We rent training equipment to technical colleges by the term, and want a desktop five-axis robot arm with a gripper for teaching robot programming.
Beginners treat rented units roughly; each comes back to our depot, is put right and goes out again.

1. 150 a year. We aim to pay under €5,500 each, with no more than €5,000 of one-off tooling.
2. It lifts 0.5 kg at full stretch, at least 600 mm from the shoulder's axis to the middle of the finger pads.
3. Travel of at least: base 280°, shoulder 150°, elbow 170°, wrist pitch 180°, wrist roll 320°.
4. Speed, one axis at a time: base 90°/s, shoulder 50°/s, elbow 70°/s, pitch and roll 120°/s.
5. The gripper takes parts up to 70 mm wide, closes within 5 s, and keeps hold when power fails.
6. The arm may not fall when the stop button is pressed.
7. It returns to a taught point within 1 mm.
8. Beginners will drive every axis into its end of travel at full power. Nothing may break.
9. The base stays within 260 x 260 mm, connectors included. It bolts to our benches from below with four M6 bolts on 140 x 185 mm. One person carries it: under 18 kg.
10. It works with our control and supply boxes, whose leads end in a DC-37 plug and a DA-15 socket (IEC 60807). They give 24 V: 10 A for motors and 0.5 A for holding devices, both cut by the stop button, and 0.5 A for logic, which stays on.
11. It is used in dry classrooms.
12. Our technician changes any motor with hand tools, and wearing parts come from catalogues.

We expect a small-machinery builder with turning, milling, sheet metal, welding and printing in house, and the usual suppliers of castings, mouldings, extrusions, gears, coatings and circuit boards.

**Design reasoning**

**What full stretch asks of each joint**

I set the links at 350 and 222.5 mm, with the pads 149 mm beyond the pitch axis when closed and 132 mm when open. Reach is then 704 to 722 mm. The payload alone puts 0.5 x 9.81 x 0.722 = 3.5 N m on the shoulder. With the arm's own weight I estimate 16.3 N m there and 5.4 N m at the elbow, to be confirmed by weighing.

**Where the motors sit**

| Choice | Taken | Set aside, and why |
|---|---|---|
| Elbow and wrist motors | in the shoulder, with belts up the arm | At their joints they add 0.83 x 9.81 x 0.35 + 0.84 x 9.81 x 0.57 = 7.5 N m to the shoulder, more than its whole margin of 6.7 |
| Last shoulder stage | a gear on each arm plate | A belt on a 48-tooth T5 pulley would pull 23 / 0.0382 = 602 N; the hardest-pulled belt here takes 250 N at rated torque |
| Wrist | differential with three mitre gears | A motor for each wrist axis on the forearm puts weight back where it costs most |
| Housings | sheet and plate | Casting patterns and moulds would use up the €5,000 |

The belts pass the joints before them, so the controller must correct elbow and wrist when the shoulder moves.

**Torque and speed, axis by axis**

| Axis | Needed | Rated | From the motor, before losses | Speed available |
|---|---|---|---|---|
| Base | acceleration only | 3.5 N m | 1.55 x 48/20 | 150°/s |
| Shoulder | 16.3 N m | 23 N m | 2.7 x 48/20 x 72/18 | 69°/s |
| Elbow | 5.4 N m | 8 N m | 1.7 x 40/20 x 48/20 x 40/36 | 124°/s |
| Pitch, roll | 0.7 N m at the pitch for the payload, plus the hand's weight | 2.5 N m | 1.4 x 30/20 x 27/20 | 178°/s |

Brushed planetary gear motors with encoders suit the price. Their current limits add up to 8.1 A of the 10 A. Each belt motor sits on a mount whose spigot carries the pulley on its own bearing, so the gearhead takes only part of the belt's pull.

**The shoulder gears**

Two 18-tooth pinions on one countershaft drive two 72-tooth gears of module 1.25, so both arm plates are driven and the arm isn't twisted from one side. The meshing width is 7.5 mm. If one pinion took the whole 26 N m peak, its tooth force would be 26 / 0.045 = 578 N, and its root stress 578 / (7.5 x 1.25 x 0.31) = 200 MPa. Tempered 42CrMo4 carries that at the root. But the flanks would be pressed with 190 x 2.5 x √(578 / (7.5 x 22.5) x 1.25) = 980 MPa, and such steel lasts at about 700, so the teeth must be nitrided after cutting. Pins time the pinions, and dowels time the gears to their plates.

**Turning on the base**

The hollow spindle runs in two 6005 bearings, 132 mm apart between their middles. I allow 35 N m of tipping, for the arm's 26 N m and the motors' weight behind the axis. That loads each with 35 / 0.132 = 265 N, which is little for this size. The 16 mm bore takes the harness, which twists over some 200 mm of free length. The board sits in the base and feeds all six motors. The gripper's lead goes on up the arm, through a bracket on the forearm, and loops round to its motor.

**A gripper that keeps hold**

An M6 screw moves a brass nut, which swings two parallelogram fingers. Its lead angle of 3.4° is too shallow for the load to drive it back. 190 N at the nut gives about 190/2 x 12.5/50 = 24 N at each pad. The nut travels 12.7 mm at 3 mm/s, so closing takes 4.2 s.

**Running into the ends**

The shoulder and elbow meet polyurethane buffers on steel pins. The base has a screw head that meets a post, the pitch a fixed finger, and the roll a loose ring that allows one whole turn. Spring-applied brakes hold 5 N m at the shoulder's and elbow's gearheads: 5 x 9.6 = 48 N m at the shoulder and 5 x 5.33 = 27 N m at the elbow.

**Materials and processes at 150 a year**

| Pieces | Material | Process | What it asks of the shape |
|---|---|---|---|
| Base shell, arm covers, brackets | 5052-H32 sheet | laser, press brake | one thickness, open bends |
| Cheeks, arm plates, floors | 6061-T6 plate | laser, then reaming | flat outlines; axes reamed in one jig |
| Side covers | ABS | vacuum forming | 3° draft, 4 mm inside radii |
| Shoulder gears, pinions, buffer pins | 42CrMo4 | turning, hobbing; teeth to be nitrided | teeth open to the hob |
| Shoulder, counter and elbow shafts | hardened shaft steel | ground stock, turned ends | one diameter; needle rollers run on the shoulder's and the elbow's |
| Wheel hubs, roll tube, lead screw | 11SMnPb30 | turning | steps that can be reached from the ends |
| Spindle | S355 tube | turning | threads and keyseats |
| Wrist carrier, gripper | 6061-T6 | milling, sawn channel, laser | cutter radii in the corners |
| Rollers, spacers | acetal | turning | plain rings |

Vacuum forming needs only two simple moulds, left and right, which serves the tooling limit. Belts, pulleys, bearings, mitre gears, switches, buffers and the rubber for the jaw pads are bought.

**Stacking the arm, and opening it again**

The base shell takes its bearings, then the spindle with its belt, and is closed by its floor. The shoulder's floor and the right cheek follow. The arm is stacked from that side: plates, shafts, wheels, wrist, second plates, left cheek. Each of the 13 belts has one pulley without a flange on the side from which it slides in, so a closed belt can be looped on first. Slides, motor mounts and rollers then tighten the belts.

For service, two screws free each side cover, and the four shoulder motors come out from outside on their mounts. The base motor comes out from below, with the arm off the bench. The gripper's motor comes out with the roll tube, after the gripper is taken off.

**Check against the brief**

| Need | Verdict |
|---|---|
| 1 Price, tooling | Not costed; quotes for both must be in before release. Sheet and plate, vacuum-formed covers and catalogue drives serve it |
| 2 Payload, reach | Reach met: 704 mm with the jaws open. Payload to be tested; torque has a margin of 1.4 on estimated weights |
| 3 Travel | Met: 320, 170, 190, 200 and 360° |
| 4 Speed | Met by the ratios, one axis at a time. Pitch and roll can't both run at 120°/s: a wrist motor would need 240 of its 178°/s |
| 5 Gripper | Opening met: 83.6 mm. Closing time and hold to be tested |
| 6 No fall | Shoulder and elbow held by brakes. Missed at the wrist, which has none, so the hand may sag. Both wrist motors need brakes too; four at 0.2 A would overrun the 0.5 A, so they must be lifted in turn and held at less current, and their room has to be worked out |
| 7 Within 1 mm | Missed where the load changes side, near upright: 0.16 mm of gear play at 45 mm radius is 2.6 mm at the pads. Missed at the base too, which no load holds to one side: a usual 1° of play in its gearhead is 0.0175 x 722 / 2.4 = 5.3 mm there. Where their load changes side, the same play gives 0.0175 x 372 / 5.33 = 1.2 mm from the elbow and 0.0175 x 149 / 2.03 = 1.3 mm from the pitch. Elsewhere to be tested. Base, shoulder, elbow and pitch need encoders on their own axes, wired in place of their motors' (for the pitch, of one wrist motor's only, as the other's must still tell the roll), and how steadily they then hold a point must be tested |
| 8 End stops | To be tested. At the elbow, motor and load press with 11 + 5.4 = 16.4 N m; on an 18.5 mm lever that is 886 N. A welded pin of soft aluminium would be at 886 x 3.55 / 35 = 90 MPa where it leaves its flange, before any impact. So the buffers of both joints have pins of tempered 42CrMo4, screwed on, as steel can't be welded to the aluminium plates. Tapped M4, they are at 886 x 3.55 / 31.6 = 100 MPa, under a sixth of their yield, and each screw is pulled with 886 x 4.35 / 4.5 = 856 N. At the shoulder, 26 + 16.3 = 42.3 N m on a 50 mm lever is 846 N, on two pins that may not share it evenly; one alone would be loaded about as much as the elbow's. What the impact adds isn't known, so pins and screws must be tested under it. The roll's stop has a weak spot: both wrist motors press with 2 x 3.1 = 6.2 N m; on a 15.3 mm lever that is 405 N, and 405 x 2.7 / 2.65 = 413 MPa in the carrier's 3 mm pin, about the yield of its unhardened steel, before any impact. Both pins there must be hardened dowels of the same size, and tested too. Base and pitch stop metal on metal. Their motors press with only 4.4 / 0.033 = 133 N and 6.2 / 0.025 = 248 N, but the outstretched arm's blow on the base's post must be worked out, and the post sleeved in polyurethane if its M4 screw can't take it |
| 9 Base, mass | Base met: 220 x 231 mm over screws and its own connectors, without the leads' plugs, for which 29 mm are left (are yours shorter?); bolt pattern met. Mass estimated at 13.4 kg, to be weighed |
| 10 Boxes | Met: both connectors fit, motors 8.1 A, the present two brakes 0.4 A, to be worked out again for four; the encoders stay on the logic supply, from which their 5 V converter draws 5 x 0.5 / 24 = 0.1 A before losses |
| 11 Dry rooms | Met. Only the ball bearings are sealed |
| 12 Service | Motors met: hand tools suffice, though base and gripper motors take longer, as above. Wearing parts missed in part: belts, bearings and bushes are catalogue parts, but shoulder gears and the gripper's screw, nut and links are our own; the links turn on steel pins in bare bores. The jaw pads are cut from catalogue rubber strip, and the belt rollers turn on catalogue bushes, as their bare bores would wear. Would you take the gears with their arm plates, the pinions on their shaft, and the screw, nut and links from us as spares? |

Other trade-offs: the shoulder housing overhangs the base and needs a clear circle of about 240 mm radius. The panel beside the connectors is closed, as an opening there would let in dust and fingers. That leaves the board two slots of 24 x 4 mm for air, so its heat must be tested. Each shoulder gear is reamed together with its arm plate, so the two are replaced as a pair. Elbow and pitch have 0.4 mm of end play each, and the shoulder 0.2. That is 1.0 mm sideways at the pads, all that need 7 allows, so elbow and pitch must be shimmed under their large end washers.

The model that follows has neither the wrist's brakes, nor the encoders on the four axes themselves, nor the hardened pins at the roll's stop, nor the nitrided teeth, nor the shims. I hold back its release until they are in.

design.py (build123d, millimetres) builds the pieces and their assembly, and ends with product, the parts list, where each made piece names the folder of its shop programs. Part 1 of 4:

FILE: design.py
"""2001: a five-axis teaching arm with six DC servo gear motors, belt drives and a parallel gripper."""

import contextlib
import functools
import math
from collections import defaultdict, namedtuple

from build123d import *


# ---- Axes and pose. The origin lies on the bench, under axis 1.
SHOULDER_Z = 358  # axis 2 above the bench; it meets axis 1
UPPER_L = 350
FORE_L = 222.5
YAW = 12.5
UPPER_RISE, FORE_RISE, HAND_RISE = 83.5, -45.5, -62  # above level
ROLL = 27
YAW_RANGE = (-69.9, 249.9)  # from +x, between the two sides of the stop post
SHOULDER_RANGE = (-36, 134)  # above level; this range and the next three end on stops
ELBOW_RANGE = (-130, 60)  # from straight
PITCH_RANGE = (-100, 100)  # from straight
ROLL_RANGE = (-180, 180)

# ---- General
LEAD = 0.5  # lead-in chamfer
EDGE_BREAK = 0.3  # on cut edges that a hand meets; it is not drawn
PRESS = 0.04  # a pressed spigot over its bore
SEAT = 0.02  # a seat under its bush, dowel or needle cup (N6)
BALL_SEAT = 0.01  # a seat under its ball bearing (K7)
RUN = 0.04  # a journal under its plain bush
PLAY = 0.2  # end play of what turns on a shaft
JOINT_PLAY = 0.4  # end play of elbow and pitch, whose end washers span two plates of stock thickness
SHAFT_D = 12
CORNER_R = 3.2  # what a 6 mm cutter leaves
FLAT = 0.5  # depth of a flat for a set screw
PITCH = {2: 0.4, 3: 0.5, 4: 0.7, 5: 0.8, 6: 1}  # coarse threads
CLEAR = {2: 2.4, 3: 3.4, 4: 4.5, 5: 5.5}  # clearance holes
CLINCH = {3: (4.2, 6.3, 1.5), 4: (5.4, 7.9, 2), 5: (6.4, 8.7, 2), 6: (8.7, 11, 4)}  # self-clinching nuts: hole, body, height
SINK = 2.24  # ISO 10642 head over its thread
KEY_W, KEY_SEAT, KEY_WAY = 4, 2.5, 1.8  # DIN 6885 for 12 mm shafts; the hollow spindle has no wall for a larger key
CLIP_GROOVE, CLIP_SLOT, CLIP_T = 11.5, 1.1, 1  # DIN 471, 12 mm
ECLIP_GROOVE, ECLIP_SLOT, ECLIP_T = 6, 0.75, 0.7  # DIN 6799
KEY_L, DOWEL_D, DOWEL_L = 16, 4, 10
SPINDLE_BEARING = (25, 47, 12)  # 6005
ROLL_BEARING, ROLL_BEARING_FLANGE = (15, 24, 5), (26, 1.1)  # F6802
CHEEK_BEARING = (12, 21, 5)  # F6801
CHEEK_BEARING_FLANGE = (23, 1.1)
NEEDLE_OD, NEEDLE_L, NEEDLE_SINK = {12: 16, 10: 14}, 10, 0.5  # HK1210, HK1010
NEEDLE_LAND = 1  # the bore between two cups, over the shaft
WASHER = {2: (2.2, 5, 0.3), 3: (3.2, 7, 0.5), 4: (4.3, 9, 0.8), 5: (5.3, 10, 1)}  # ISO 7089
LARGE_WASHER_T = 1  # ISO 7093
BUSH_OD, BUSH_FLANGE, BUSH_L, BUSH_T = {12: 16, 10: 14}, {12: 22, 10: 18}, 6, 2

# ---- Belts and pulleys, T5
BELT_PITCH, BELT_BACK, BELT_LAND, BELT_TOOTH = 5, 0.6, 0.4, 1.2
BELT_W, WIDE_BELT_W = 10, 16
MOTOR_SHIFT, SHAFT_SHIFT = 1.5, 1  # a motor's mount and a countershaft's slides move so far each way, to set their belts
PULLEY_FLANGE, PULLEY_RIM, PULLEY_HUB, PULLEY_HUB_L = 1, 2, 24, 7
PULLEY_SPARE = 3  # a pulley's width over its belt's
PULLEY_W, WIDE_PULLEY_W, SIDE_PULLEY_W, INNER_PULLEY_W = BELT_W + PULLEY_SPARE, WIDE_BELT_W + PULLEY_SPARE, BELT_W + 1, WIDE_BELT_W + 0.5
SMALL_T, FORE_T, WRIST_T, MIDDLE_T, WHEEL_T, ELBOW_T, LARGE_T = 20, 25, 27, 30, 36, 40, 48  # teeth
BASE_BELT, ELBOW_INNER_BELT, WRIST_INNER_BELT, ELBOW_BELT, UPPER_BELT, FORE_BELT = 61, 90, 60, 180, 168, 115  # teeth of stock belts
HUB_D, HUB_COLLAR, HUB_COLLAR_L = 22, 26, 1  # the hubs that pulleys are pressed on

# ---- Gear motors with encoders, 24 V
Motor = namedtuple("Motor", "d gears can brake shaft flat flat_l shaft_l boss boss_h pcd thread deep encoder")
LARGE_MOTOR = Motor(42, 50, 67, 23, 8, 3, 16, 22, 25, 2.5, 32, 4, 8, 38)  # shoulder and elbow, with a spring-applied brake
SMALL_MOTOR = Motor(36, 39.5, 57, 0, 8, 3, 15, 20, 22, 2.5, 28, 3, 7, 32)  # base and wrist
GRIP_MOTOR = Motor(28, 27, 38, 0, 6, 2.5, 12, 16, 16, 2, 22, 3, 5, 32)
ENCODER_L, MOTOR_PLUG, GRIP_PLUG = 14, (15, 4.5, 5), (4, 10, 8)
MOUNT_T, MOUNT_EAR, MOUNT_EAR_OFF, MOTOR_GAP = 5, 5.5, 7.5, 0.3  # the ears lie so far outside the motor
SPIGOT_L, SPIGOT_SHOULDER, SPIGOT_BORE, SPIGOT_RELIEF = 14, 14.4, 8.5, (18, 0.6)  # the relief is in the pulley
MOUNT_BELT, MOUNT_SET = 15, 17.3  # the belt's middle and the pulley's set screw, from the motor's face

# ---- Home switches, 20 x 10 with a roller lever
SWITCH_PITCH, SWITCH_T = 9.5, 6.4
SWITCH_HINGE, SWITCH_LIFT, SWITCH_ARM, SWITCH_ROLLER = (-8.6, 7.6), 12.5, (16, 3.4), 4.8
SWITCH_TAIL, SWITCH_TERMINALS = 9.3, (-8, 0.8, 8)  # the terminals end so far behind the holes
SWITCH_GAP, SWITCH_TRAVEL = 0.3, 10.5  # roller to the cam's round part; the lever's swing
CAM_R, BASE_CAM_R, PITCH_CAM_R, CAM_LIFT, CAM_W = 12, 23, 21.5, 2.7, 6
# Each cam stands high from one angle of its joint to the end of the range, so its switch has one edge, and tells on which side of it the joint is
HOME_YAW, HOME_RISE, HOME_ELBOW, HOME_PITCH, CAM_OVERRUN = 100, 45, -85, 0, 5

# ---- Buffers of shoulder and elbow: a screwed-on steel pin in a polyurethane sleeve
BUFFER_PIN, BUFFER_FLANGE, BUFFER_D, BUFFER_L = 7.1, 9, 12, 6.5

# ---- Leads and their clips
MOTOR_LEAD, GRIPPER_LEAD, SWITCH_LEAD, BEND = 4.5, 3.5, 2.5, 3.2  # diameters; bend radius in diameters
P_CLIP_D, P_CLIP_W, P_CLIP_T, P_CLIP_LEGS, P_CLIP_SCREW, P_CLIP_END = 15, 12, 1.4, 3, 15.5, 21.5  # round the whole harness, at each end of the spindle
PILLAR_Y, PILLAR_L = -93, 35  # the lower one hangs from the deck
ANCHOR_Y, ANCHOR_H, ANCHOR_ARM, ANCHOR_FOOT = (-44, -22, -8), 24, 14, 19  # the upper one's bracket reaches in over the lock nut
LEAD_CLIP, LEAD_CLIP_EYE = (13, 1.2), 3.6  # self-adhesive: its foot's side and thickness
LEAD_CLIP_AT = ((132, 22), (132, 8), (132, -6), (132, -20), (238, -14))  # inside the left upper plate
FORE_CLIP_AT = (140, 7)  # inside the right forearm plate
TIE_W, TIE_T, TIE_HEAD, TIE_AT = 2.5, 1, (3.6, 5, 4.7), 50  # holds the gripper's lead on its motor, so far behind the motor's face

# ---- Base
BASE_W, BASE_H, BASE_CHAMFER = 216, 207, 49
BASE_REAR, BASE_FRONT = -179, 45
SHELL_T, SHELL_R, SHELL_FOOT = 2, 3, 2
SIDE_SCREW_Y, SIDE_SCREW_Z = (-55, 27), 42
PANEL_SCREW_X, PANEL_SCREW_Z = (-96, -5), (38, 142)
VENT_X, VENT_Z, VENT = 65, 15, (24, 4)
DSub = namedtuple("DSub", "x z length screws shell pins")
CONTROL_PLUG = DSub(-55, 89, 69.3, 63.5, 55.4, False)  # DC-37 socket
POWER_PLUG = DSub(-30, 72, 39.1, 33.3, 25.2, True)  # DA-15 plug, so that the supply's lead has no bare pins
DSUB_W, DSUB_SHELL_W, DSUB_FLANGE, DSUB_NOSE, DSUB_BACK = 12.5, 8.4, 1, 6, 8
DSUB_REAR, DSUB_CUT = 2.3, (3.9, 11.6)  # IEC 60807: the rear shell over the mating one; the cut-out over its length, and wide
FLOOR_T, FLOOR_GAP = 4, 0.5
BENCH_BOLT_X, BENCH_BOLT_Y = 70, (-160, 25)
DECK_T, DECK_R, DECK_Z, DECK_Y, DECK_FOOT = 3, 4, 65, (-100, 40), 27
DECK_GAP, HOUSING_FLOAT = 0.2, 0.3  # the deck in the shell; the lower housing in the deck, which is tightened with the spindle in
FOOT_SCREW_X, FOOT_SCREW_Y = 87, (-70, 20)
HOUSING_FLANGE, HOUSING_FLANGE_T, HOUSING_PCD = 76, 8, 66
HOUSING_D, HOUSING_L, HOUSING_PILOT, HOUSING_PILOT_L, HOUSING_BORE = 56, 14, 52, 2, 42
SPINDLE_D, SPINDLE_BORE, SPINDLE_COLLAR, SPINDLE_Z = 25, 16, 31, (31, 241)
SPINDLE_PITCH, RELIEF_W, RELIEF_D = 1.5, 3, 22.7  # M25 x 1.5 for KMK 5 lock nuts
LOCK_NUT = (38, 9)
SLEEVE_D, SLEEVE_BORE = 30, 26  # between the spindle's inner rings, so that the lock nut clamps a solid stack
LINER = (18, 6, 22, 1)  # guards the leads at each end of the spindle: diameter, length and flange
LOWER_KEY, UPPER_KEY = (52, KEY_L), (225.5, 10)  # middle and length
STOP_D, STOP_H, STOP_SINK = 13, 15, 4.5
BOARD, BOARD_T, STANDOFF_L = (104, 116), 1.6, 60
MOTOR_SOCKET_X, MOTOR_SOCKET_GAP, BRAKED = 34, 1.2, (True, False, False, True, False, False)  # on the board
SWITCH_SOCKET_X, SWITCH_SOCKET_STEP = -8, 10
CONTROL_SOCKET_AT, POWER_SOCKET_AT = (-36, 8), (-32, -42)
MOTOR_SOCKET, BRAKE_SOCKET, SWITCH_SOCKET, SENSOR_SOCKET = (15.4, 5.8, 14), (20.5, 5.8, 14), (5.3, 5.8, 14), (7.8, 5.8, 14)  # with their plugs
CONTROL_SOCKET, POWER_SOCKET = (58.5, 9, 16), (22.3, 9, 20)

# ---- Shoulder housing: x forward, y to the left
COVER = [(50, 212), (50, 338), (-26, 411), (-210, 331), (-210, 212)]  # outline of the side covers, x and z
COVER_Y, COVER_RIM, COVER_DEPTH, COVER_INSET = 83, 21, 51, 24
COVER_T, COVER_R, COVER_DRAFT = 2.7, 4, 3  # the wall is what is left of 4 mm sheet
COVER_SCREW_Y = 94
COVER_POST_AT, COVER_POST_L = (-34, 370), 45  # backs the top of each side cover
CHEEK_Y, CHEEK_T, CHEEK_INSET, CHEEK_R = 82, 4, 3.5, 5
TURRET_Z, TURRET_T, TURRET_X = 224, 8, (-205, 46.5)  # the housing's floor
TURRET_SCREW_X, TURRET_DOWEL_X = (-190, -130, -70, -15, 35), (-160, 10)
DOWEL_SLOT_W, DOWEL_SHIFT = DOWEL_D + RUN, 0.5  # the front dowel places a cheek; the rear one levels it, in a slot with so much room fore and aft
BAR, CROSSBAR_AT = 10, (38, 256)
RAIL, RAIL_HOLES, RAIL_SCREW = (10, 12, 68), (6, 36), 61  # holes below its top
RAIL_AT = ((41.4, 335), (-201.4, 322))  # x and top
REAR_T, REAR_TOP_L, REAR_BAR, REAR_SCREW_Y = 1.5, 120, 100, 55
GEAR_MODULE, GEAR_T, PINION_T, BACKLASH = 1.25, 72, 18, 0.08
GEAR_W, GEAR_PILOT, GEAR_NOSE, GEAR_PCD, GEAR_HUB = 8, 24, 15, 58, 26
GEAR_POCKET, GEAR_SPOKE, GEAR_WEB, GEAR_DOWEL = (16, 39.5), 10, 2.5, 37.5  # on the side toward the arm plate
PINION_W, PINION_HUB, PINION_HUB_L, PINION_Y, PINION_PIN_L = 10, 19, 8, 75.5, 18
CAM_Y = 88.5  # where the shoulder's cam begins
SLIDE_T, SLIDE_R, SLIDE_EAR, SLIDE_SCREWS = 6, 13.5, 5, 34  # the belt countershafts' bearings sit in slides inside the cheeks
# Each drive: side, motor, the bearing of its countershaft from axis 2 and of its motor from that, the teeth and width
# of the outer belt, the teeth of the pulley that it drives, and the motor's turn on its mount
Drive = namedtuple("Drive", "side motor shaft_way motor_way belt width teeth turn")
DRIVES = {
    "shoulder": Drive(1, LARGE_MOTOR, 251, 230.5, 61, WIDE_BELT_W, LARGE_T, -90),
    "elbow": Drive(-1, LARGE_MOTOR, 197, 241, 56, BELT_W, ELBOW_T, 180),
    "left wrist": Drive(1, SMALL_MOTOR, 199, 227.5, 49, BELT_W, MIDDLE_T, -90),
    "right wrist": Drive(-1, SMALL_MOTOR, 220.5, 231.5, 49, BELT_W, MIDDLE_T, -90),
}
KEYS_WAY = 120  # the belt countershafts' keys, as drawn
SHOULDER_SWITCH_WAY = 215  # on the right cheek: its bearing from the cam
WIRE_HOLE_D, WIRE_HOLE_OFF = 7, 14  # beyond that switch's terminals
SHOULDER_BUFFERS = (70, 50)  # where they meet the arm's front and back edge

# ---- Upper arm and forearm: x along the link, y toward its back
PLATE_T, SKIN_T, SKIN_FLANGE, SKIN_SCREW = 3, 1.2, 13.5, 7.7  # screws lie SKIN_SCREW inside the edge
UPPER_R, UPPER_Y = (47, 36), 76  # end radii; the plates' inner faces
UPPER_SCREWS = (63, 163, 263)
UPPER_SKIN, UPPER_FLANGE_END = 48, 340
FRONT_NOTCH, BACK_NOTCH, NOTCH_Y = 268, 316, 50.5
BELT_NOTCH, BELT_NOTCH_Y = 74, 56  # in the back cover
SEAM = 0.5
REST_D, REST_L, REST_FLANGE, REST_WAYS = 4, 8, (5.5, 0.8), (-75, -25, 25)  # weld pins under the strips round the elbow
FORE_R, FORE_Y = (38, 26), 45
FORE_SCREWS = (50, 173)
FORE_SKIN = (22, 195)
FORE_NOTCH, FORE_NOTCH_Y = 63, 32
MOTOR_SLOT, MOTOR_SLOT_Y = 104, 20
# Tension shafts: where the slot begins, the way that it runs, and how far along it the belt is tight. The rollers press the belts' backs inward.
Tension = namedtuple("Tension", "x y way set")
WRIST_TENSION, ELBOW_TENSION, FORE_TENSION, SPARE_SLOT = Tension(273, 11, 116, 3), Tension(55, -11, -56, 5.7), Tension(94, -11, -58, 2.7), Tension(89, 11, 120, 0)
SLOT_L = 13
TENSION_D, TENSION_FOOT, ROLLER_D = 8 - RUN, 16, 32
ROLLER_BUSH = (12, 6)  # outside and length; one is pressed into each end of a roller
ROLLER_W, ELBOW_ROLLER_W = BELT_W + 2, WIDE_BELT_W + 2
FORE_BELT_Y = 35.5
TRACK = PULLEY_W + HUB_COLLAR_L  # from belt to belt on a double pulley
ARM_BELT_Y = FORE_BELT_Y - TRACK
DRIVE_BELT_Y = ARM_BELT_Y - TRACK
ELBOW_BELT_Y = -58
ELBOW_DRIVE_Y = ELBOW_BELT_Y + (WIDE_PULLEY_W + INNER_PULLEY_W) / 2 + HUB_COLLAR_L
IDLER_ENDS = (PLAY / 2 - DRIVE_BELT_Y - TRACK / 2, FORE_Y - PLAY - FORE_BELT_Y + TRACK / 2)  # from the collar between its pulleys
SPACER_D, SPACER_L = 18, 28
ELBOW_HUB_D, ELBOW_HUB_COLLAR, ELBOW_HUB_NOSE, ELBOW_HUB_PCD = 36, 40, 24, 26
ELBOW_KEY_Y, ELBOW_SET_Y = 66, 71.6
ELBOW_SWITCH_WAY, PITCH_SWITCH_WAY = 194, 168
ELBOW_LUG, ELBOW_BUFFER_R = (26, 10), 21.5  # the lug on the elbow's cam swings between two buffers
BRACKET_AT, BRACKET_W, BRACKET_H, BRACKET_FOOT, BRACKET_SCREWS, BRACKET_EYE = 96, 40, 22, 16, 28, (10, 12.5)

# ---- Wrist and gripper: x along the hand, from the pitch axis
MITRE_MODULE, MITRE_T, MITRE_FACE, MITRE_FRONT, MITRE_BACK = 1.5, 36, 10, 21, 30
CARRIER = (30, 37, 32)  # its length is over the bearings' flanges
CARRIER_LUG = (24, 5)  # reach and width of the two lugs that meet the pitch stop
PITCH_POST, PITCH_POST_AT, PITCH_SCREWS = (12, 16), 36, 9  # the pitch stop, inside the left forearm plate, from the pitch axis
PITCH_FINGER, PITCH_FINGER_Y = (21.8, 6, 3), 16.3  # its tip from that axis, width and thickness
PITCH_CAM_T, SIDE_WASHER = 2, 24
RING_T, RING_R, RING_X, RING_PIN, RING_PIN_R, RING_PIN_WAY = 5, (13.4, 17), 15.5, (3, 10), 15.3, 225  # the roll's stop ring and its two pins
SENSOR, SENSOR_X, SENSOR_SCREWS = (28, 8, 5.5), -25.5, (-7.5, -1.5)  # on top of the carrier; it reads the roll tube's flange
TUBE_FLANGE_R, TUBE_FLANGE_LIFT, TUBE_FLANGE_HIGH = 14, 1.5, (184, 356)  # half of the flange stands high
STUB_D, STUB_PIN, STUB_PIN_L = 10, 8, 7
MOTOR_FACE, TUBE_FLANGE_T, TUBE_NECK = -24.5, 4.5, 16.4
TUBE_END, TUBE_BORES, TUBE_STEP = 43, (12, 6.5), -3
ROLL_HUB_D, ROLL_HUB_NOSE, HAND_X, HAND_SCREW_Y = 52, 17.5, 38, 17
SCREW_D, SCREW_HEAD, SCREW_HEAD_X, SCREW_THREAD, SCREW_TIP, SCREW_END = 6, 11, (-21, -4), (52, 78), 4.5, 87
SCREW_CLIP, SCREW_WASHER_T = (4, 9), 1  # the E-clip's groove and outside; a thrust washer at each end of the tube's bore
SCREW_PLAY = 0.3  # between the two washers: the rear one takes the thrust of closing, the front one that of opening
COUPLING_L, COUPLING_PLAY = 9, 0.05  # the screw's D bore slides on the gear motor's flat, so that no thrust reaches the gearhead
COUPLING_MOUTH, COUPLING_PILOT, CHIP_ROOM = 6.2, 5, 1  # the counterbore before the D, the hole that the broach follows, and its depth beyond
BODY_BAR, BODY_SPINE, BODY_END, BODY_H, BODY_PILOT_L = (11, 48), 18, 88, 22.4, 8
NUT, NUT_SLOT, NUT_WAIST, NUT_PIN_Y = (10, 24, 10.8), 4.2, 9.2, 8.5
PALM_X, PALM_W, PALM_R, PALM_SCREWS = (39, 90), 98, (2, 10), (55, 76.5)
PIVOT_X, PIVOT_Y, PIVOT_GAP, PIN_D, PIN_HOLE = 66.5, 21, 22, 4, 4.1
LINK_L, LINK_H, LINK_W, LINK_EYE, LINK_EAR, LINK_FORK = 50, 22, 10, 12, 2, 10
CHANNEL_W, CHANNEL_BACK, CHANNEL_END = 15, 9, 7
CRANK_L, CRANK_W, CRANK_T, CRANK_SLOT, CRANK_PIN = 15.5, 9, 4, 11.5, 3
OPEN, SHUT = 50, -4  # the links, outward from straight ahead
JAW_H, JAW_L, JAW_TIP, JAW_HEEL, PAD = 17.6, 50, 12, 10, (34, 15, 2)
TOE_IN = 0.35  # each jaw's face, so that the pads lie flat once the pins' play is taken up

MIN = (Align.CENTER, Align.CENTER, Align.MIN)
MAX = (Align.CENTER, Align.CENTER, Align.MAX)
SIDES = (1, -1)


def sin(a):
    return math.sin(math.radians(a))


def cos(a):
    return math.cos(math.radians(a))


def tan(a):
    return math.tan(math.radians(a))


def toward(at, length, way):
    return at[0] + length * cos(way), at[1] + length * sin(way)


def pitch_r(teeth):
    return teeth * BELT_PITCH / (2 * math.pi)


def centres(belt, a, b):
    """How far apart two pulleys of a and b teeth stand in a belt of so many teeth."""
    free = BELT_PITCH * (belt - (a + b) / 2)
    return (free + math.sqrt(free**2 - 8 * (pitch_r(a) - pitch_r(b)) ** 2)) / 4


def taper(length, radii):
    """The angle by which each edge of a link leans in."""
    return math.degrees(math.asin((radii[0] - radii[1]) / length))


def edge_plane(length, radii, side):
    """On a link's back (1) or front (-1) edge: x along it from the larger end, z outward."""
    lean = taper(length, radii)
    return Location((radii[0] * sin(lean), side * radii[0] * cos(lean), 0), (0, 0, -side * lean)) * Rot(-90 * side, 0, 0)


def edge_screws(length, radii, along):
    return [tuple((edge_plane(length, radii, s) * Pos(x, 0, -SKIN_SCREW)).position)[:2] for s in SIDES for x in along]


def inset(outline, by):
    """A counter-clockwise outline, moved in."""
    out = []
    for a, b, c in zip(outline[-1:] + outline, outline, outline[1:] + outline[:1]):
        m, n = ((Vector(*q) - Vector(*p)).normalized().rotate(Axis.Z, 90) for p, q in ((a, b), (b, c)))
        out.append(tuple(Vector(*b) + (m + n) * (by / (1 + m.dot(n))))[:2])
    return out


def switch_place(at, cam_r, way):
    """A home switch whose roller waits at that bearing from a cam."""
    roller = toward(toward(SWITCH_HINGE, SWITCH_ARM[0], SWITCH_LIFT), SWITCH_ARM[1], SWITCH_LIFT + 90)
    return Pos(*toward(at, cam_r + SWITCH_GAP + SWITCH_ROLLER / 2, way)) * Rot(0, 0, way + 90) * Pos(-roller[0], -roller[1])


def switch_holes(at, cam_r, way, side=-1):
    """Its two screws; on a face that looks the other way (side 1) the switch lies turned over."""
    spots = [(switch_place((0, 0), cam_r, -side * way) * Pos(s * SWITCH_PITCH / 2, 0)).position for s in SIDES]
    return [(at[0] + p.X, at[1] - side * p.Y) for p in spots]


def tension_at(t):
    return toward(t, t.set, t.way)


def mount_ear(m):
    return m.d / 2 + MOUNT_EAR_OFF


def shoulder_buffers():
    """On the cheeks, where the arm's edges come to lie at the ends of its range."""
    ends = zip(SHOULDER_RANGE, (-1, 1), SHOULDER_BUFFERS)
    return [tuple((Pos(*AXIS_2) * Rot(0, 0, rise) * edge_plane(UPPER_L, UPPER_R, edge) * Pos(along, 0, BUFFER_D / 2)).position)[:2] for rise, edge, along in ends]


def elbow_buffers():
    """On the left upper plate; in the middle of the elbow's range, the lug points along the upper arm."""
    swing = (ELBOW_RANGE[1] - ELBOW_RANGE[0]) / 2 + math.degrees(math.asin((ELBOW_LUG[1] + BUFFER_D) / 2 / ELBOW_BUFFER_R))
    return [toward((UPPER_L, 0), ELBOW_BUFFER_R, s * swing) for s in (-1, 1)]


AXIS_2 = (0, SHOULDER_Z)
SHAFT_REACH = {
    "shoulder": GEAR_MODULE * (GEAR_T + PINION_T) / 2,
    "elbow": centres(ELBOW_INNER_BELT, LARGE_T, SMALL_T),
    "left wrist": centres(WRIST_INNER_BELT, WRIST_T, SMALL_T),
    "right wrist": centres(WRIST_INNER_BELT, WRIST_T, SMALL_T),
}
SLIDING = ("elbow", "left wrist", "right wrist")
SHAFT_AT = {n: toward(AXIS_2, SHAFT_REACH[n], d.shaft_way) for n, d in DRIVES.items()}
MOTOR_AT = {n: toward(SHAFT_AT[n], centres(d.belt, d.teeth, SMALL_T), d.motor_way) for n, d in DRIVES.items()}
BASE_MOTOR_AT = (0, -centres(BASE_BELT, LARGE_T, SMALL_T))
BASE_PULLEY_Z = DECK_Z - DECK_T - MOUNT_BELT - PULLEY_W / 2
BASE_CAM_Z = BASE_PULLEY_Z + PULLEY_W
BASE_CAM_L = DECK_Z - HOUSING_PILOT_L - BASE_CAM_Z
CHEEK = inset(COVER, CHEEK_INSET)
CHEEK_OUT = CHEEK_Y + CHEEK_T
DOWEL_SLOT_AT, DOWEL_HOLE_AT = ((x, TURRET_Z + TURRET_T / 2) for x in TURRET_DOWEL_X)
BEARING_Y = CHEEK_OUT + CHEEK_BEARING_FLANGE[1]
CLIP_Y = BEARING_Y + PLAY
SLIDE_BEARING_Y = CHEEK_Y - SLIDE_T - CHEEK_BEARING_FLANGE[1]
SLIDE_CLIP_Y = SLIDE_BEARING_Y - PLAY - CLIP_SLOT
OUTER_BELT_Y = CHEEK_OUT + MOUNT_BELT
PINION_PIN = PINION_W + PINION_HUB_L / 2
ROOF_SLOPE = math.degrees(math.atan2(COVER[2][1] - COVER[3][1], COVER[2][0] - COVER[3][0]))
REAR_CORNER = inset(COVER, TURRET_X[0] - REAR_T - COVER[4][0])[3]
COVER_BAR_AT = toward(toward(REAR_CORNER, REAR_BAR, ROOF_SLOPE), REAR_T + BAR / 2, ROOF_SLOPE - 90)
CRANK_WAY = (OPEN + SHUT) / 2
NUT_TRAVEL = 2 * (PIVOT_Y - NUT_PIN_Y) * tan(OPEN - CRANK_WAY)
NUT_WINDOW = (NUT[0] + NUT_TRAVEL + 0.4, NUT[2] + 0.2)
JAW_FACE = PIVOT_Y + LINK_L * sin(SHUT) - PAD[2]  # inward of the inner pin, so that the pads meet


# ---- Features, used inside a builder
def disc(d, z0, z1, mode=Mode.ADD):
    with Locations((0, 0, min(z0, z1))):
        Cylinder(d / 2, abs(z1 - z0), align=MIN, mode=mode)


def drilled(d, depth):
    Cylinder(d / 2, depth, align=MAX, mode=Mode.SUBTRACT)


def tapped(d, depth):
    """A blind thread, and the tap drill's hole beyond it."""
    drilled(d, depth)
    drilled(d - PITCH[d], depth + 3 * PITCH[d])


def reamed(d, depth):
    """A blind seat for a dowel, and the drill's hole beyond it."""
    drilled(d - SEAT, depth)
    drilled(d - 0.2, depth + 0.5)


def sunk(d, head, depth):
    """A hole with a 90 degree mouth."""
    drilled(d, depth)
    Cone(d / 2, head / 2, (head - d) / 2, align=MAX, mode=Mode.SUBTRACT)


def lead_in(builder, *rims, size=LEAD):
    """Chamfers the circles about z that are given as (diameter, z)."""
    circles = builder.edges().filter_by(GeomType.CIRCLE)
    chamfer([e for e in circles for d, z in rims if abs(2 * e.radius - d) < 1e-3 and (e.arc_center - Vector(0, 0, z)).length < 1e-3], size)


def radial(r, z):
    """On a hub, for a set screw that points in along x."""
    return Location((r, 0, z), (0, 90, 0))


def flat_on(d, z0, z1):
    with Locations((d / 2, 0, (z0 + z1) / 2)):
        Box(2 * FLAT, d, abs(z1 - z0), mode=Mode.SUBTRACT)


def keyway(d, z0, z1):
    with Locations((0, 0, z0)):
        Box(d / 2 + KEY_WAY, KEY_W, z1 - z0, align=(Align.MIN, Align.CENTER, Align.MIN), mode=Mode.SUBTRACT)


def keyseats(d, keys):
    """On a shaft about z, looking along x; each key is its middle and length."""
    with BuildSketch(Plane.YZ.offset(d / 2 - KEY_SEAT)) as seats:
        for z, length in keys:
            with Locations((0, z)):
                SlotOverall(length, KEY_W, rotation=90)
    extrude(seats.sketch, 2 * KEY_W, mode=Mode.SUBTRACT)


def hex_socket(af, z, depth):
    with BuildSketch(Plane.XY.offset(z)) as key:
        RegularPolygon(af / 2, 6, major_radius=False)
    extrude(key.sketch, -depth, mode=Mode.SUBTRACT)


# ---- Sketches
def link_sketch(length, radii):
    """Two circles and their common tangents."""
    lean = 90 - taper(length, radii)
    a, b = toward((0, 0), radii[0], lean), toward((length, 0), radii[1], lean)
    with BuildSketch() as link:
        with BuildLine():
            Line(a, b)
            ThreePointArc(b, (length + radii[1], 0), (b[0], -b[1]))
            Line((b[0], -b[1]), (a[0], -a[1]))
            ThreePointArc((a[0], -a[1]), (-radii[0], 0), a)
        make_face()
    return link.sketch


def oval_sketch(r, reach, ear):
    """A two-bolt flange, with its ears on x."""
    with BuildSketch() as oval:
        with PolarLocations(0, 2):
            add(link_sketch(reach, (r, ear)))
    return oval.sketch


def cam_sketch(r, start, end, lift=CAM_LIFT):
    """Stands high from one bearing counter-clockwise to the other; tangents lead down to its round part."""
    ramp, middle = math.degrees(math.acos(r / (r + lift))), (start + end) / 2
    high, low = ([toward((0, 0), radius, way) for way in ways] for radius, ways in ((r + lift, (start, middle, end)), (r, (end + ramp, middle + 180, start - ramp))))
    with BuildSketch() as cam:
        with BuildLine():
            ThreePointArc(*high)
            Line(high[2], low[0])
            ThreePointArc(*low)
            Line(low[2], high[0])
        make_face()
    return cam.sketch


def motor_opening(m):
    """Lets a motor through, with room to slide along x, between the clinch nuts for its mount."""
    with BuildSketch() as opening:
        SlotCenterToCenter(2 * MOTOR_SHIFT, m.d + 2 * MOTOR_GAP)
        with GridLocations(0, 2 * mount_ear(m), 1, 2):
            Circle(CLINCH[4][0] / 2)
    return opening.sketch


def folded(path, t, r, plane=Plane.XY):
    """The section of bent sheet whose outside follows path, turning left."""
    ends = [tuple(Vector(*p) + (Vector(*b) - Vector(*a)).normalized().rotate(Axis.Z, 90) * t)[:2] for p, a, b in ((path[0], *path[:2]), (path[-1], *path[-2:]))]
    inside = [ends[0], *inset(path, t)[1:-1], ends[1]]
    with BuildSketch(plane) as section:
        with BuildLine():
            FilletPolyline(*path, radius=r + t)
            FilletPolyline(*inside, radius=r)
            Line(path[0], inside[0])
            Line(path[-1], inside[-1])
        make_face()
    return section.sketch


def half_tooth(teeth, module, r, backlash):
    """Half an involute tooth's angle at radius r; 20 degree pressure angle."""
    pitch = module * teeth / 2
    involute = lambda at: (lambda a: math.tan(a) - a)(math.acos(min(1, pitch * cos(20) / at)))
    return math.degrees((math.pi * module / 2 - backlash) / (2 * pitch) + involute(pitch) - involute(r))


def tooth_gaps(teeth):
    """The gaps of a spur gear that has a tooth on x."""
    root, tip = GEAR_MODULE * (teeth / 2 - 1.25), GEAR_MODULE * (teeth / 2 + 1.3)
    foot = max(root, GEAR_MODULE * teeth / 2 * cos(20))
    at = lambda r, s: toward((0, 0), r, s * (180 / teeth - half_tooth(teeth, GEAR_MODULE, r, BACKLASH)))
    with BuildSketch() as gap:
        with BuildLine():
            for s in SIDES:
                ThreePointArc(at(foot, s), at((foot + tip) / 2, s), at(tip, s))
                if foot > root:
                    Line(at(root, s), at(foot, s))
            Line(at(root, 1), at(root, -1))
            Line(at(tip, 1), at(tip, -1))
        make_face()
    with BuildSketch() as gaps:
        with PolarLocations(0, teeth, 180 / teeth):
            add(gap.sketch)
    return gaps.sketch


def dsub_sketch(length, width, r=2.5):
    with BuildSketch() as shell:
        Trapezoid(length + 2 * r * (1 / tan(40) - 1), width, 80, rotation=90)
        fillet(shell.vertices(), r)
    return shell.sketch


# ---- Base
def base_outline():
    x, z = BASE_W / 2, BASE_H - BASE_CHAMFER
    return [(x, SHELL_FOOT), (x, z), (x - BASE_CHAMFER, BASE_H), (BASE_CHAMFER - x, BASE_H), (-x, z), (-x, SHELL_FOOT)]


def make_base_shell():
    with BuildPart() as shell:
        extrude(folded(base_outline(), SHELL_T, SHELL_R, Plane.XZ.offset(-BASE_FRONT)), BASE_FRONT - BASE_REAR, dir=(0, -1, 0))
        with Locations((0, 0, BASE_H)):
            drilled(HOUSING_PILOT + 0.2, SHELL_T)
            with PolarLocations(HOUSING_PCD / 2, 4):
                drilled(CLEAR[4], SHELL_T)
        with Locations(*[Location((s * BASE_W / 2, y, SIDE_SCREW_Z), (0, 90 * s, 0)) for s in SIDES for y in SIDE_SCREW_Y]):
            drilled(CLEAR[4], SHELL_T)
    return shell.part


def panel_sketch():
    corners = inset(base_outline(), SHELL_T)
    with BuildSketch() as panel:
        Polygon((corners[0][0], SHELL_FOOT), *corners[1:-1], (corners[-1][0], SHELL_FOOT), align=None)
        fillet([v for v in panel.vertices() if v.Y > SHELL_FOOT + 1], SHELL_R)
    return panel.sketch


def make_end_panel():
    with BuildPart() as panel:
        extrude(panel_sketch(), SHELL_T)
    return panel.part


def make_connector_panel():
    with BuildPart() as panel:
        with BuildSketch():
            add(panel_sketch())
            with Locations(*[(s * VENT_X, VENT_Z) for s in SIDES]):
                SlotOverall(*VENT, mode=Mode.SUBTRACT)
            with Locations(*[(x, z) for x in PANEL_SCREW_X for z in PANEL_SCREW_Z]):
                Circle(CLEAR[4] / 2, mode=Mode.SUBTRACT)
            for plug in (CONTROL_PLUG, POWER_PLUG):  # D-sub cut-outs that pass the rear shells, with notches for the jack posts
                with Locations((plug.x, plug.z)):
                    add(dsub_sketch(plug.shell + DSUB_CUT[0], DSUB_CUT[1]), mode=Mode.SUBTRACT)
                    SlotCenterToCenter(plug.screws, CLEAR[3], rotation=90, mode=Mode.SUBTRACT)
        extrude(amount=SHELL_T)
    return panel.part


def make_base_floor():
    with BuildPart() as floor:
        with BuildSketch():
            with Locations((0, (BASE_FRONT + BASE_REAR) / 2)):
                RectangleRounded(BASE_W - 2 * (SHELL_T + FLOOR_GAP), BASE_FRONT - BASE_REAR - 2 * (SHELL_T + FLOOR_GAP), 4)
            with Locations(*[(s * BENCH_BOLT_X, y) for s in SIDES for y in BENCH_BOLT_Y]):
                Circle(CLINCH[6][0] / 2, mode=Mode.SUBTRACT)
        extrude(amount=FLOOR_T)
        with Locations(*[Location((s * FOOT_SCREW_X, y, 0), (180, 0, 0)) for s in SIDES for y in FOOT_SCREW_Y]):
            sunk(CLEAR[4], SINK * 4, FLOOR_T)
    return floor.part


DECK_X = BASE_W / 2 - SHELL_T - DECK_GAP


def deck_outline():
    x = DECK_X
    return [(x - DECK_FOOT, FLOOR_T), (x, FLOOR_T), (x, DECK_Z), (-x, DECK_Z), (-x, FLOOR_T), (DECK_FOOT - x, FLOOR_T)]


def make_bearing_deck():
    with BuildPart() as deck:
        extrude(folded(deck_outline(), DECK_T, DECK_R, Plane.XZ.offset(-DECK_Y[1])), DECK_Y[1] - DECK_Y[0], dir=(0, -1, 0))
        with Locations((0, 0, DECK_Z)):
            drilled(HOUSING_PILOT + 2 * HOUSING_FLOAT, DECK_T)
            with PolarLocations(HOUSING_PCD / 2, 4, 45):
                drilled(CLEAR[4], DECK_T)
            with Locations((P_CLIP_SCREW, PILLAR_Y)):
                drilled(CLEAR[5], DECK_T)
            with Locations(*switch_holes((0, 0), BASE_CAM_R, 0, 1)):
                drilled(2, DECK_T)
        with BuildSketch(Plane.XY.offset(DECK_Z)), Locations(BASE_MOTOR_AT):
            add(motor_opening(SMALL_MOTOR), rotation=90)
        extrude(amount=-DECK_T, mode=Mode.SUBTRACT)
        with Locations(*[Location((s * DECK_X, y, SIDE_SCREW_Z), (0, 90 * s, 0)) for s in SIDES for y in SIDE_SCREW_Y]):
            drilled(CLINCH[4][0], DECK_T)
        with Locations(*[(s * FOOT_SCREW_X, y, FLOOR_T + DECK_T) for s in SIDES for y in FOOT_SCREW_Y]):
            drilled(CLINCH[4][0], DECK_T)
    return deck.part


def make_bearing_housing():
    seat, width = SPINDLE_BEARING[1] - BALL_SEAT, SPINDLE_BEARING[2]
    with BuildPart() as housing:
        disc(HOUSING_PILOT, -HOUSING_PILOT_L, 0)
        disc(HOUSING_FLANGE, 0, HOUSING_FLANGE_T)
        disc(HOUSING_D, 0, HOUSING_L)
        disc(HOUSING_BORE, 0, HOUSING_L, Mode.SUBTRACT)
        disc(seat, -HOUSING_PILOT_L, width - HOUSING_PILOT_L, Mode.SUBTRACT)
        lead_in(housing, (seat, -HOUSING_PILOT_L), (HOUSING_PILOT, -HOUSING_PILOT_L), (HOUSING_D, HOUSING_L), (HOUSING_FLANGE, 0), (HOUSING_FLANGE, HOUSING_FLANGE_T))
        with Locations((0, 0, HOUSING_FLANGE_T)), PolarLocations(HOUSING_PCD / 2, 4):
            drilled(4, HOUSING_FLANGE_T)
    return housing.part


def spindle_reliefs():
    return [(BASE_PULLEY_Z + 1 - RELIEF_W, BASE_PULLEY_Z + 1), (TURRET_Z + TURRET_T - 1, TURRET_Z + TURRET_T - 1 + RELIEF_W)]


def make_spindle():
    with BuildPart() as spindle:
        disc(SPINDLE_D, *SPINDLE_Z)
        disc(SPINDLE_COLLAR, BASE_H, TURRET_Z)
        for relief in spindle_reliefs():
            disc(SPINDLE_D, *relief, Mode.SUBTRACT)
            disc(RELIEF_D, *relief)
        disc(SPINDLE_BORE, *SPINDLE_Z, Mode.SUBTRACT)
        for z, s in zip(SPINDLE_Z, SIDES):
            disc(LINER[0] - PRESS, z, z + s * (LINER[1] + 0.5), Mode.SUBTRACT)
        lead_in(spindle, *[(SPINDLE_D, z) for z in SPINDLE_Z], size=1)
        lead_in(spindle, *[(LINER[0] - PRESS, z) for z in SPINDLE_Z])
        keyseats(SPINDLE_D, (LOWER_KEY, UPPER_KEY))
    return spindle.part


SLEEVE_Z = (DECK_Z - HOUSING_PILOT_L + SPINDLE_BEARING[2], BASE_H - SPINDLE_BEARING[2])


def make_spindle_sleeve():
    with BuildPart() as sleeve:
        disc(SLEEVE_D, *SLEEVE_Z)
        disc(SLEEVE_BORE, *SLEEVE_Z, Mode.SUBTRACT)
    return sleeve.part


def make_base_cam():
    with BuildPart() as cam:
        extrude(cam_sketch(BASE_CAM_R, -YAW_RANGE[1] - CAM_OVERRUN, -HOME_YAW), BASE_CAM_L - 2)
        disc(SPINDLE_COLLAR, 0, BASE_CAM_L)  # bears on the inner ring only
        disc(SPINDLE_D, 0, BASE_CAM_L, Mode.SUBTRACT)
        lead_in(cam, (SPINDLE_D, BASE_CAM_L))
        keyway(SPINDLE_D, 0, BASE_CAM_L)
    return cam.part


def make_stop_post():
    with BuildPart() as post:
        disc(STOP_D, 0, STOP_H)
        with Locations((0, 0, STOP_H)):
            CounterBoreHole(CLEAR[4] / 2, 4, STOP_SINK, STOP_H)
        lead_in(post, (STOP_D, STOP_H))
    return post.part


def board_holes():
    return [(a * (PANEL_SCREW_X[1] - PANEL_SCREW_X[0]) / 2, b * (PANEL_SCREW_Z[1] - PANEL_SCREW_Z[0]) / 2) for a in SIDES for b in SIDES]


def motor_sockets():
    steps = [(BRAKE_SOCKET if braked else MOTOR_SOCKET)[0] + MOTOR_SOCKET_GAP for braked in BRAKED]
    return [(MOTOR_SOCKET_X, sum(steps[:k]) + (step - sum(steps)) / 2) for k, step in enumerate(steps)]


def switch_sockets():
    return [(SWITCH_SOCKET_X, k * SWITCH_SOCKET_STEP) for k in range(5)]


def make_driver_board():
    with BuildPart() as board:
        with BuildSketch():
            Rectangle(*BOARD)
            with Locations(*board_holes()):
                Circle(4.3 / 2, mode=Mode.SUBTRACT)
        extrude(amount=BOARD_T)
    return board.part


# ---- Shoulder housing
ANCHOR_X = -P_CLIP_D / 2 - P_CLIP_T


def anchor_screws():
    return [(ANCHOR_X - ANCHOR_FOOT + 6, y) for y in (ANCHOR_Y[0] + 5, ANCHOR_Y[1] - 5)]


def make_shoulder_floor():
    with BuildPart() as floor:
        with Locations((sum(TURRET_X) / 2, 0, 0)):
            Box(TURRET_X[1] - TURRET_X[0], 2 * CHEEK_Y, TURRET_T, align=MIN)
        with Locations(Rot(180, 0, 0)):
            sunk(SPINDLE_D, SPINDLE_D + 2 * LEAD, TURRET_T)
        keyway(SPINDLE_D, 0, TURRET_T)
        with Locations((HOUSING_PCD / 2, 0, TURRET_T)):
            drilled(6, TURRET_T)  # the stop screw
        with Locations(*[(*at, TURRET_T) for at in anchor_screws()]):
            drilled(3, TURRET_T)
        with Locations(*[Location((x, s * CHEEK_Y, TURRET_T / 2), (-90 * s, 0, 0)) for s in SIDES for x in TURRET_SCREW_X]):
            tapped(4, 10)
        with Locations(*[Location((x, s * CHEEK_Y, TURRET_T / 2), (-90 * s, 0, 0)) for s in SIDES for x in TURRET_DOWEL_X]):
            reamed(DOWEL_D, DOWEL_L - CHEEK_T + 1)
        with Locations(*[Location((TURRET_X[0], s * REAR_SCREW_Y, TURRET_T / 2), (0, -90, 0)) for s in SIDES]):
            tapped(3, 8)
    return floor.part


def make_harness_anchor():
    """Stands on the shoulder's floor, z = 0, behind the harness."""
    outline = [(ANCHOR_X - ANCHOR_FOOT, 0), (ANCHOR_X, 0), (ANCHOR_X, ANCHOR_H)]
    with BuildPart() as anchor:
        extrude(folded(outline, SKIN_T, SKIN_T, Plane.XZ.offset(-ANCHOR_Y[2])), ANCHOR_Y[2] - ANCHOR_Y[0], dir=(0, -1, 0))
        with Locations((ANCHOR_X, ANCHOR_Y[1], 0)):
            Box(ANCHOR_FOOT, ANCHOR_Y[2] - ANCHOR_Y[1], ANCHOR_H - ANCHOR_ARM, align=(Align.MAX, Align.MIN, Align.MIN), mode=Mode.SUBTRACT)
        fillet(anchor.edges().filter_by(Axis.X).filter_by(lambda e: e.center().Z > ANCHOR_H - ANCHOR_ARM - 0.1), 3)
        with Locations(*[(*at, SKIN_T) for at in anchor_screws()]):
            drilled(CLEAR[3], SKIN_T)
        with Locations(Pos(0, -P_CLIP_SCREW, 0) * radial(ANCHOR_X, ANCHOR_H - ANCHOR_ARM / 2)):
            drilled(CLINCH[5][0], SKIN_T)
    return anchor.part


def rail_screws():
    return [*[(x, top - z) for x, top in RAIL_AT for z in RAIL_HOLES], COVER_POST_AT]


def cheek(side):
    """x forward, y up; z runs to the robot's right."""
    outside = lambda at: Location((*at, CHEEK_T * (side < 0)), (180 * (side > 0), 0, 0))
    with BuildPart() as plate:
        with BuildSketch() as outline:
            Polygon(*CHEEK, align=None)
            fillet(outline.vertices(), CHEEK_R)
            with Locations(*[(x, TURRET_Z + TURRET_T / 2) for x in TURRET_SCREW_X], CROSSBAR_AT, COVER_BAR_AT):
                Circle(CLEAR[4] / 2, mode=Mode.SUBTRACT)
            with Locations(DOWEL_HOLE_AT):
                Circle(DOWEL_D / 2, mode=Mode.SUBTRACT)
            with Locations(DOWEL_SLOT_AT):
                SlotCenterToCenter(2 * DOWEL_SHIFT, DOWEL_SLOT_W, mode=Mode.SUBTRACT)
            for name, drive in DRIVES.items():
                if drive.side == side:
                    with Locations(MOTOR_AT[name]):
                        add(motor_opening(drive.motor), rotation=drive.motor_way, mode=Mode.SUBTRACT)
                if name in SLIDING:
                    with Locations(Pos(*SHAFT_AT[name]) * Rot(0, 0, drive.shaft_way)):
                        with GridLocations(SLIDE_SCREWS, 0, 2, 1):
                            SlotCenterToCenter(2 * SHAFT_SHIFT, CLEAR[4], mode=Mode.SUBTRACT)
                        if drive.side == side:
                            SlotCenterToCenter(2 * SHAFT_SHIFT, SHAFT_D + 1, mode=Mode.SUBTRACT)
        extrude(amount=CHEEK_T)
        with Locations(outside(AXIS_2), outside(SHAFT_AT["shoulder"])):
            sunk(CHEEK_BEARING[1] - BALL_SEAT, CHEEK_BEARING[1] + 0.6, CHEEK_T)
        with Locations(*[outside(at) for at in shoulder_buffers()]):
            sunk(CLEAR[4], SINK * 4, CHEEK_T)
        with Locations(*[outside(at) * Location((0, 0, -CHEEK_T), (180, 0, 0)) for at in rail_screws()]):
            sunk(CLEAR[4], SINK * 4, CHEEK_T)
        if side < 0:
            with Locations(outside(AXIS_2) * switch_place((0, 0), CAM_R, SHOULDER_SWITCH_WAY)):
                with GridLocations(SWITCH_PITCH, 0, 2, 1):
                    drilled(2, CHEEK_T)
                with Locations((SWITCH_TERMINALS[1], -SWITCH_TAIL - WIRE_HOLE_OFF)):
                    drilled(WIRE_HOLE_D, CHEEK_T)
    return plate.part


def make_left_cheek():
    return cheek(1)


def make_right_cheek():
    return cheek(-1)


def motor_mount(m):
    """The motor's face lies on z = 0; the belt pulls along x."""
    bore, _, width = CHEEK_BEARING
    with BuildPart() as mount:
        with BuildSketch():
            add(oval_sketch(m.d / 2 + 1, mount_ear(m), MOUNT_EAR), rotation=90)
            with GridLocations(0, 2 * mount_ear(m), 1, 2):
                SlotCenterToCenter(2 * MOTOR_SHIFT, CLEAR[4], mode=Mode.SUBTRACT)
        extrude(amount=MOUNT_T)
        disc(SPIGOT_SHOULDER, 0, SPIGOT_L - width)  # bears on the inner ring only
        disc(bore, 0, SPIGOT_L)
        disc(SPIGOT_BORE, 0, SPIGOT_L, Mode.SUBTRACT)
        disc(m.boss + RUN, 0, m.boss_h + 0.2, Mode.SUBTRACT)
        lead_in(mount, (bore, SPIGOT_L), (m.boss + RUN, 0), size=0.3)
        with Locations((0, 0, MOUNT_T)), PolarLocations(m.pcd / 2, 4, 45):
            sunk(CLEAR[m.thread], SINK * m.thread, MOUNT_T)
    return mount.part


def make_large_motor_mount():
    return motor_mount(LARGE_MOTOR)


def make_small_motor_mount():
    return motor_mount(SMALL_MOTOR)


def make_bearing_slide():
    """Lies on the cheek, z = 0, and slides along x."""
    with BuildPart() as slide:
        extrude(oval_sketch(SLIDE_R, SLIDE_SCREWS / 2, SLIDE_EAR), SLIDE_T)
        with Locations((0, 0, SLIDE_T)):
            sunk(CHEEK_BEARING[1] - BALL_SEAT, CHEEK_BEARING[1] + 0.6, SLIDE_T)
            with GridLocations(SLIDE_SCREWS, 0, 2, 1):
                drilled(4, SLIDE_T)
    return slide.part


def both_ends(half):
    return Pos(0, 0, half), Location((0, 0, -half), (180, 0, 0))


def make_crossbar():
    with BuildPart() as bar:
        Box(BAR, BAR, 2 * CHEEK_Y)
        with Locations(*both_ends(CHEEK_Y)):
            tapped(4, 10)
    return bar.part


def make_cover_bar():
    with BuildPart() as bar:
        add(make_crossbar())
        with Locations(*[Location((0, BAR / 2, s * REAR_SCREW_Y), (-90, 0, 0)) for s in SIDES]):
            drilled(3, BAR)
    return bar.part


def make_buffer_pin():
    """Stands on its plate, z = 0, and is tapped right through."""
    with BuildPart() as pin:
        add(make_weld_pin(BUFFER_PIN, BUFFER_FLANGE))
        disc(4, 0, REST_L, Mode.SUBTRACT)
    return pin.part


def make_cover_rail():
    """Hangs down from z = 0; the cheek lies on y = 0."""
    with BuildPart() as rail:
        Box(*RAIL, align=(Align.CENTER, Align.MIN, Align.MAX))
        with Locations(*[Location((0, 0, -z), (90, 0, 0)) for z in RAIL_HOLES]):
            drilled(4, RAIL[1])
        with Locations(Location((RAIL[0] / 2, COVER_SCREW_Y - CHEEK_OUT, -RAIL_SCREW), (0, 90, 0))):
            drilled(3, RAIL[0])
    return rail.part


@functools.cache
def cover_body(grown, below=0):
    """The side cover as one solid: its inside (0) or its outside (COVER_T). x forward, y up, z outward from its rim."""
    core, skirt = COVER_R + COVER_T, 20
    with BuildPart() as body:
        with Locations((0, 0, -skirt)):
            Box(4 * SHOULDER_Z, 4 * SHOULDER_Z, COVER_DEPTH - core + skirt, align=MIN)  # a slab, from which each facet is cut
        facet = math.degrees(math.atan2(COVER_INSET, COVER_DEPTH - COVER_RIM))
        for a, b in zip(COVER, COVER[1:] + COVER[:1]):
            out = (Vector(*b) - Vector(*a)).normalized().rotate(Axis.Z, -90)
            faces = [(0, COVER_DRAFT)] if out.Y < -0.99 else [(0, COVER_DRAFT), (COVER_RIM, facet)]  # the lower edge has no facet
            for z, lean in faces:
                normal = out * cos(lean) + Vector(0, 0, sin(lean))
                split(bisect_by=Plane(Vector(*a, z) - out * (z * tan(COVER_DRAFT)) - normal * core, z_dir=normal), keep=Keep.BOTTOM)
        offset(amount=COVER_R + grown, kind=Kind.ARC)
        split(bisect_by=Plane.XY.offset(-below), keep=Keep.TOP)
    return body.part

def make_right_side_cover():
    with BuildPart() as cover:
        add(cover_body(COVER_T))
        add(cover_body(0, 1), mode=Mode.SUBTRACT)
        for (_, top), x, way in zip(RAIL_AT, (COVER[0][0], COVER[4][0]), SIDES):
            with Locations(Location((x, top - RAIL_SCREW, COVER_SCREW_Y - COVER_Y), (0, 90 * way, 0))):
                drilled(CLEAR[3], 2 * COVER_T)
    return cover.part


def make_left_side_cover():
    with BuildPart() as cover:
        add(mirror(make_right_side_cover(), Plane.XZ, mode=Mode.PRIVATE))
    return cover.part


def rear_outline():
    return [toward(REAR_CORNER, REAR_TOP_L, ROOF_SLOPE), REAR_CORNER, (REAR_CORNER[0], CHEEK[0][1])]


def rear_screws():
    return [place for s in SIDES for place in (
        Location((REAR_CORNER[0], s * REAR_SCREW_Y, TURRET_Z + TURRET_T / 2), (0, -90, 0)),
        Pos(REAR_CORNER[0], s * REAR_SCREW_Y, REAR_CORNER[1]) * Rot(0, -ROOF_SLOPE, 0) * Pos(REAR_BAR, 0, 0))]


def make_rear_cover():
    with BuildPart() as cover:
        extrude(folded(rear_outline(), REAR_T, REAR_T, Plane.XZ), CHEEK_Y - SEAM, both=True)
        with Locations(*rear_screws()):
            drilled(CLEAR[3], REAR_T)
    return cover.part


def clipped_shaft(z0, z1, groove, flats=(), keys=()):
    """Runs in two flanged bearings, with a circlip against each."""
    with BuildPart() as shaft:
        disc(SHAFT_D, z0, z1)
        lead_in(shaft, (SHAFT_D, z0), (SHAFT_D, z1))
        for s in SIDES:
            disc(SHAFT_D, s * groove, s * (groove + CLIP_SLOT), Mode.SUBTRACT)
            disc(CLIP_GROOVE, s * groove, s * (groove + CLIP_SLOT))
        for flat in flats:
            flat_on(SHAFT_D, *flat)
        if keys:
            keyseats(SHAFT_D, [(z, KEY_L) for z in keys])
    return shaft.part


def shaft_end(name):
    """A countershaft ends with its outer pulley's hub."""
    return OUTER_BELT_Y + (DRIVES[name].width + PULLEY_SPARE) / 2 + PULLEY_HUB_L


def shaft_keys(name):
    """The middles of a countershaft's keys: each lies under its pulley's set screw."""
    inner = {"shoulder": [], "elbow": [WIDE_PULLEY_W / 2 - ELBOW_DRIVE_Y]}.get(name, [PULLEY_W / 2 + DRIVE_BELT_Y])
    return [end - 1 - KEY_L / 2 for end in (shaft_end(name), *[z + PULLEY_HUB_L for z in inner])]


def make_countershaft():
    """The shoulder's. Both pin holes are reamed in one set-up, which times the two pinions."""
    with BuildPart() as shaft:
        add(clipped_shaft(-CLIP_Y - 3, shaft_end("shoulder"), CLIP_Y, keys=shaft_keys("shoulder")))
        with Locations(*[radial(SHAFT_D / 2, s * (PINION_Y - PINION_PIN)) for s in SIDES]):
            drilled(DOWEL_D - SEAT, SHAFT_D)
    return shaft.part


def make_elbow_countershaft():
    return clipped_shaft(1 - CHEEK_Y, shaft_end("elbow"), SLIDE_CLIP_Y, keys=shaft_keys("elbow"))


def make_wrist_countershaft():
    return clipped_shaft(1 - CHEEK_Y, shaft_end("left wrist"), SLIDE_CLIP_Y, keys=shaft_keys("left wrist"))


def make_shoulder_shaft():
    hub = UPPER_Y - GEAR_W
    return clipped_shaft(-CAM_Y - CAM_W, CLIP_Y + 3, CLIP_Y, flats=[(-CAM_Y - CAM_W, -CAM_Y - 1), (hub - 9, hub)])


def make_pinion():
    """Its pin lies on the middle of a tooth."""
    tip = GEAR_MODULE * (PINION_T + 2)
    with BuildPart() as pinion:
        disc(tip, 0, PINION_W)
        disc(PINION_HUB, 0, PINION_W + PINION_HUB_L)
        disc(SHAFT_D, 0, PINION_W + PINION_HUB_L, Mode.SUBTRACT)
        lead_in(pinion, (SHAFT_D, 0), (SHAFT_D, PINION_W + PINION_HUB_L), (PINION_HUB, PINION_W + PINION_HUB_L))
        extrude(tooth_gaps(PINION_T), PINION_W, dir=(0, 0, 1), mode=Mode.SUBTRACT)
        with Locations(radial(PINION_HUB / 2, PINION_PIN)):
            drilled(DOWEL_D - SEAT, PINION_HUB)
    return pinion.part


def gear_blank(hub):
    """z = 0 lies on the arm plate, and the pilot passes through it."""
    nose = UPPER_Y - CHEEK_Y
    with BuildPart() as blank:
        disc(GEAR_MODULE * (GEAR_T + 2), 0, GEAR_W)
        disc(GEAR_PILOT, -PLATE_T, 0)
        disc(GEAR_NOSE, nose, 0)
        disc(GEAR_HUB, 0, GEAR_W + hub)
        disc(SHAFT_D, nose, GEAR_W + hub, Mode.SUBTRACT)
        lead_in(blank, (SHAFT_D, nose), (SHAFT_D, GEAR_W + hub), (GEAR_PILOT, -PLATE_T))
    return blank.part


def gear_pockets():
    with BuildSketch() as pockets:
        Circle(GEAR_POCKET[1])
        Circle(GEAR_POCKET[0], mode=Mode.SUBTRACT)
        with PolarLocations(0, 2, angular_range=180):
            Rectangle(4 * GEAR_POCKET[1], GEAR_SPOKE, mode=Mode.SUBTRACT)
        fillet(pockets.vertices(), 5.5)
    return pockets.sketch


def shoulder_gear(hub):
    """Its dowel lies on the middle of a tooth, and times it to the arm plate; that hole is reamed through both."""
    with BuildPart() as gear:
        add(gear_blank(hub))
        extrude(gear_pockets(), GEAR_W - GEAR_WEB, dir=(0, 0, 1), mode=Mode.SUBTRACT)
        extrude(tooth_gaps(GEAR_T), GEAR_W, dir=(0, 0, 1), mode=Mode.SUBTRACT)
        with Locations((0, 0, GEAR_W)):
            with PolarLocations(GEAR_PCD / 2, 4):
                drilled(3, GEAR_W)
            with Locations((GEAR_DOWEL, 0)):
                drilled(DOWEL_D - SEAT, GEAR_W)
        if hub:
            with Locations(Rot(0, 0, -90) * radial(GEAR_HUB / 2, GEAR_W + hub / 2)):
                drilled(4, GEAR_HUB / 2)
    return gear.part


WHEEL_EDGE = DRIVE_BELT_Y + TRACK / 2 + IDLER_ENDS[1] + PLAY  # where the wrist wheels end on the shoulder shaft
GEAR_HUB_L = UPPER_Y - GEAR_W - WHEEL_EDGE - SPACER_L - PLAY


def make_left_shoulder_gear():
    return shoulder_gear(GEAR_HUB_L)


def make_right_shoulder_gear():
    return shoulder_gear(0)


def wheel_hub(z0, z1, shaft, collar):
    """Takes two needle bearings, each up to a shoulder, and pulleys that are pressed on up to its collar."""
    bore, deep = NEEDLE_OD[shaft] - SEAT, NEEDLE_SINK + NEEDLE_L
    with BuildPart() as hub:
        disc(HUB_D + PRESS, z0, z1)
        disc(HUB_COLLAR, *collar)
        disc(shaft + NEEDLE_LAND, z0, z1, Mode.SUBTRACT)
        disc(bore, z0, z0 + deep, Mode.SUBTRACT)
        disc(bore, z1 - deep, z1, Mode.SUBTRACT)
        lead_in(hub, *[(d, z) for d in (bore, HUB_D + PRESS) for z in (z0, z1) if d == bore or z not in collar])
    return hub.part


def make_wrist_wheel_hub():
    return wheel_hub(*IDLER_ENDS, SHAFT_D, (-HUB_COLLAR_L / 2, HUB_COLLAR_L / 2))


ELBOW_WHEEL_Y = (GEAR_W + PLAY - UPPER_Y, -WHEEL_EDGE)
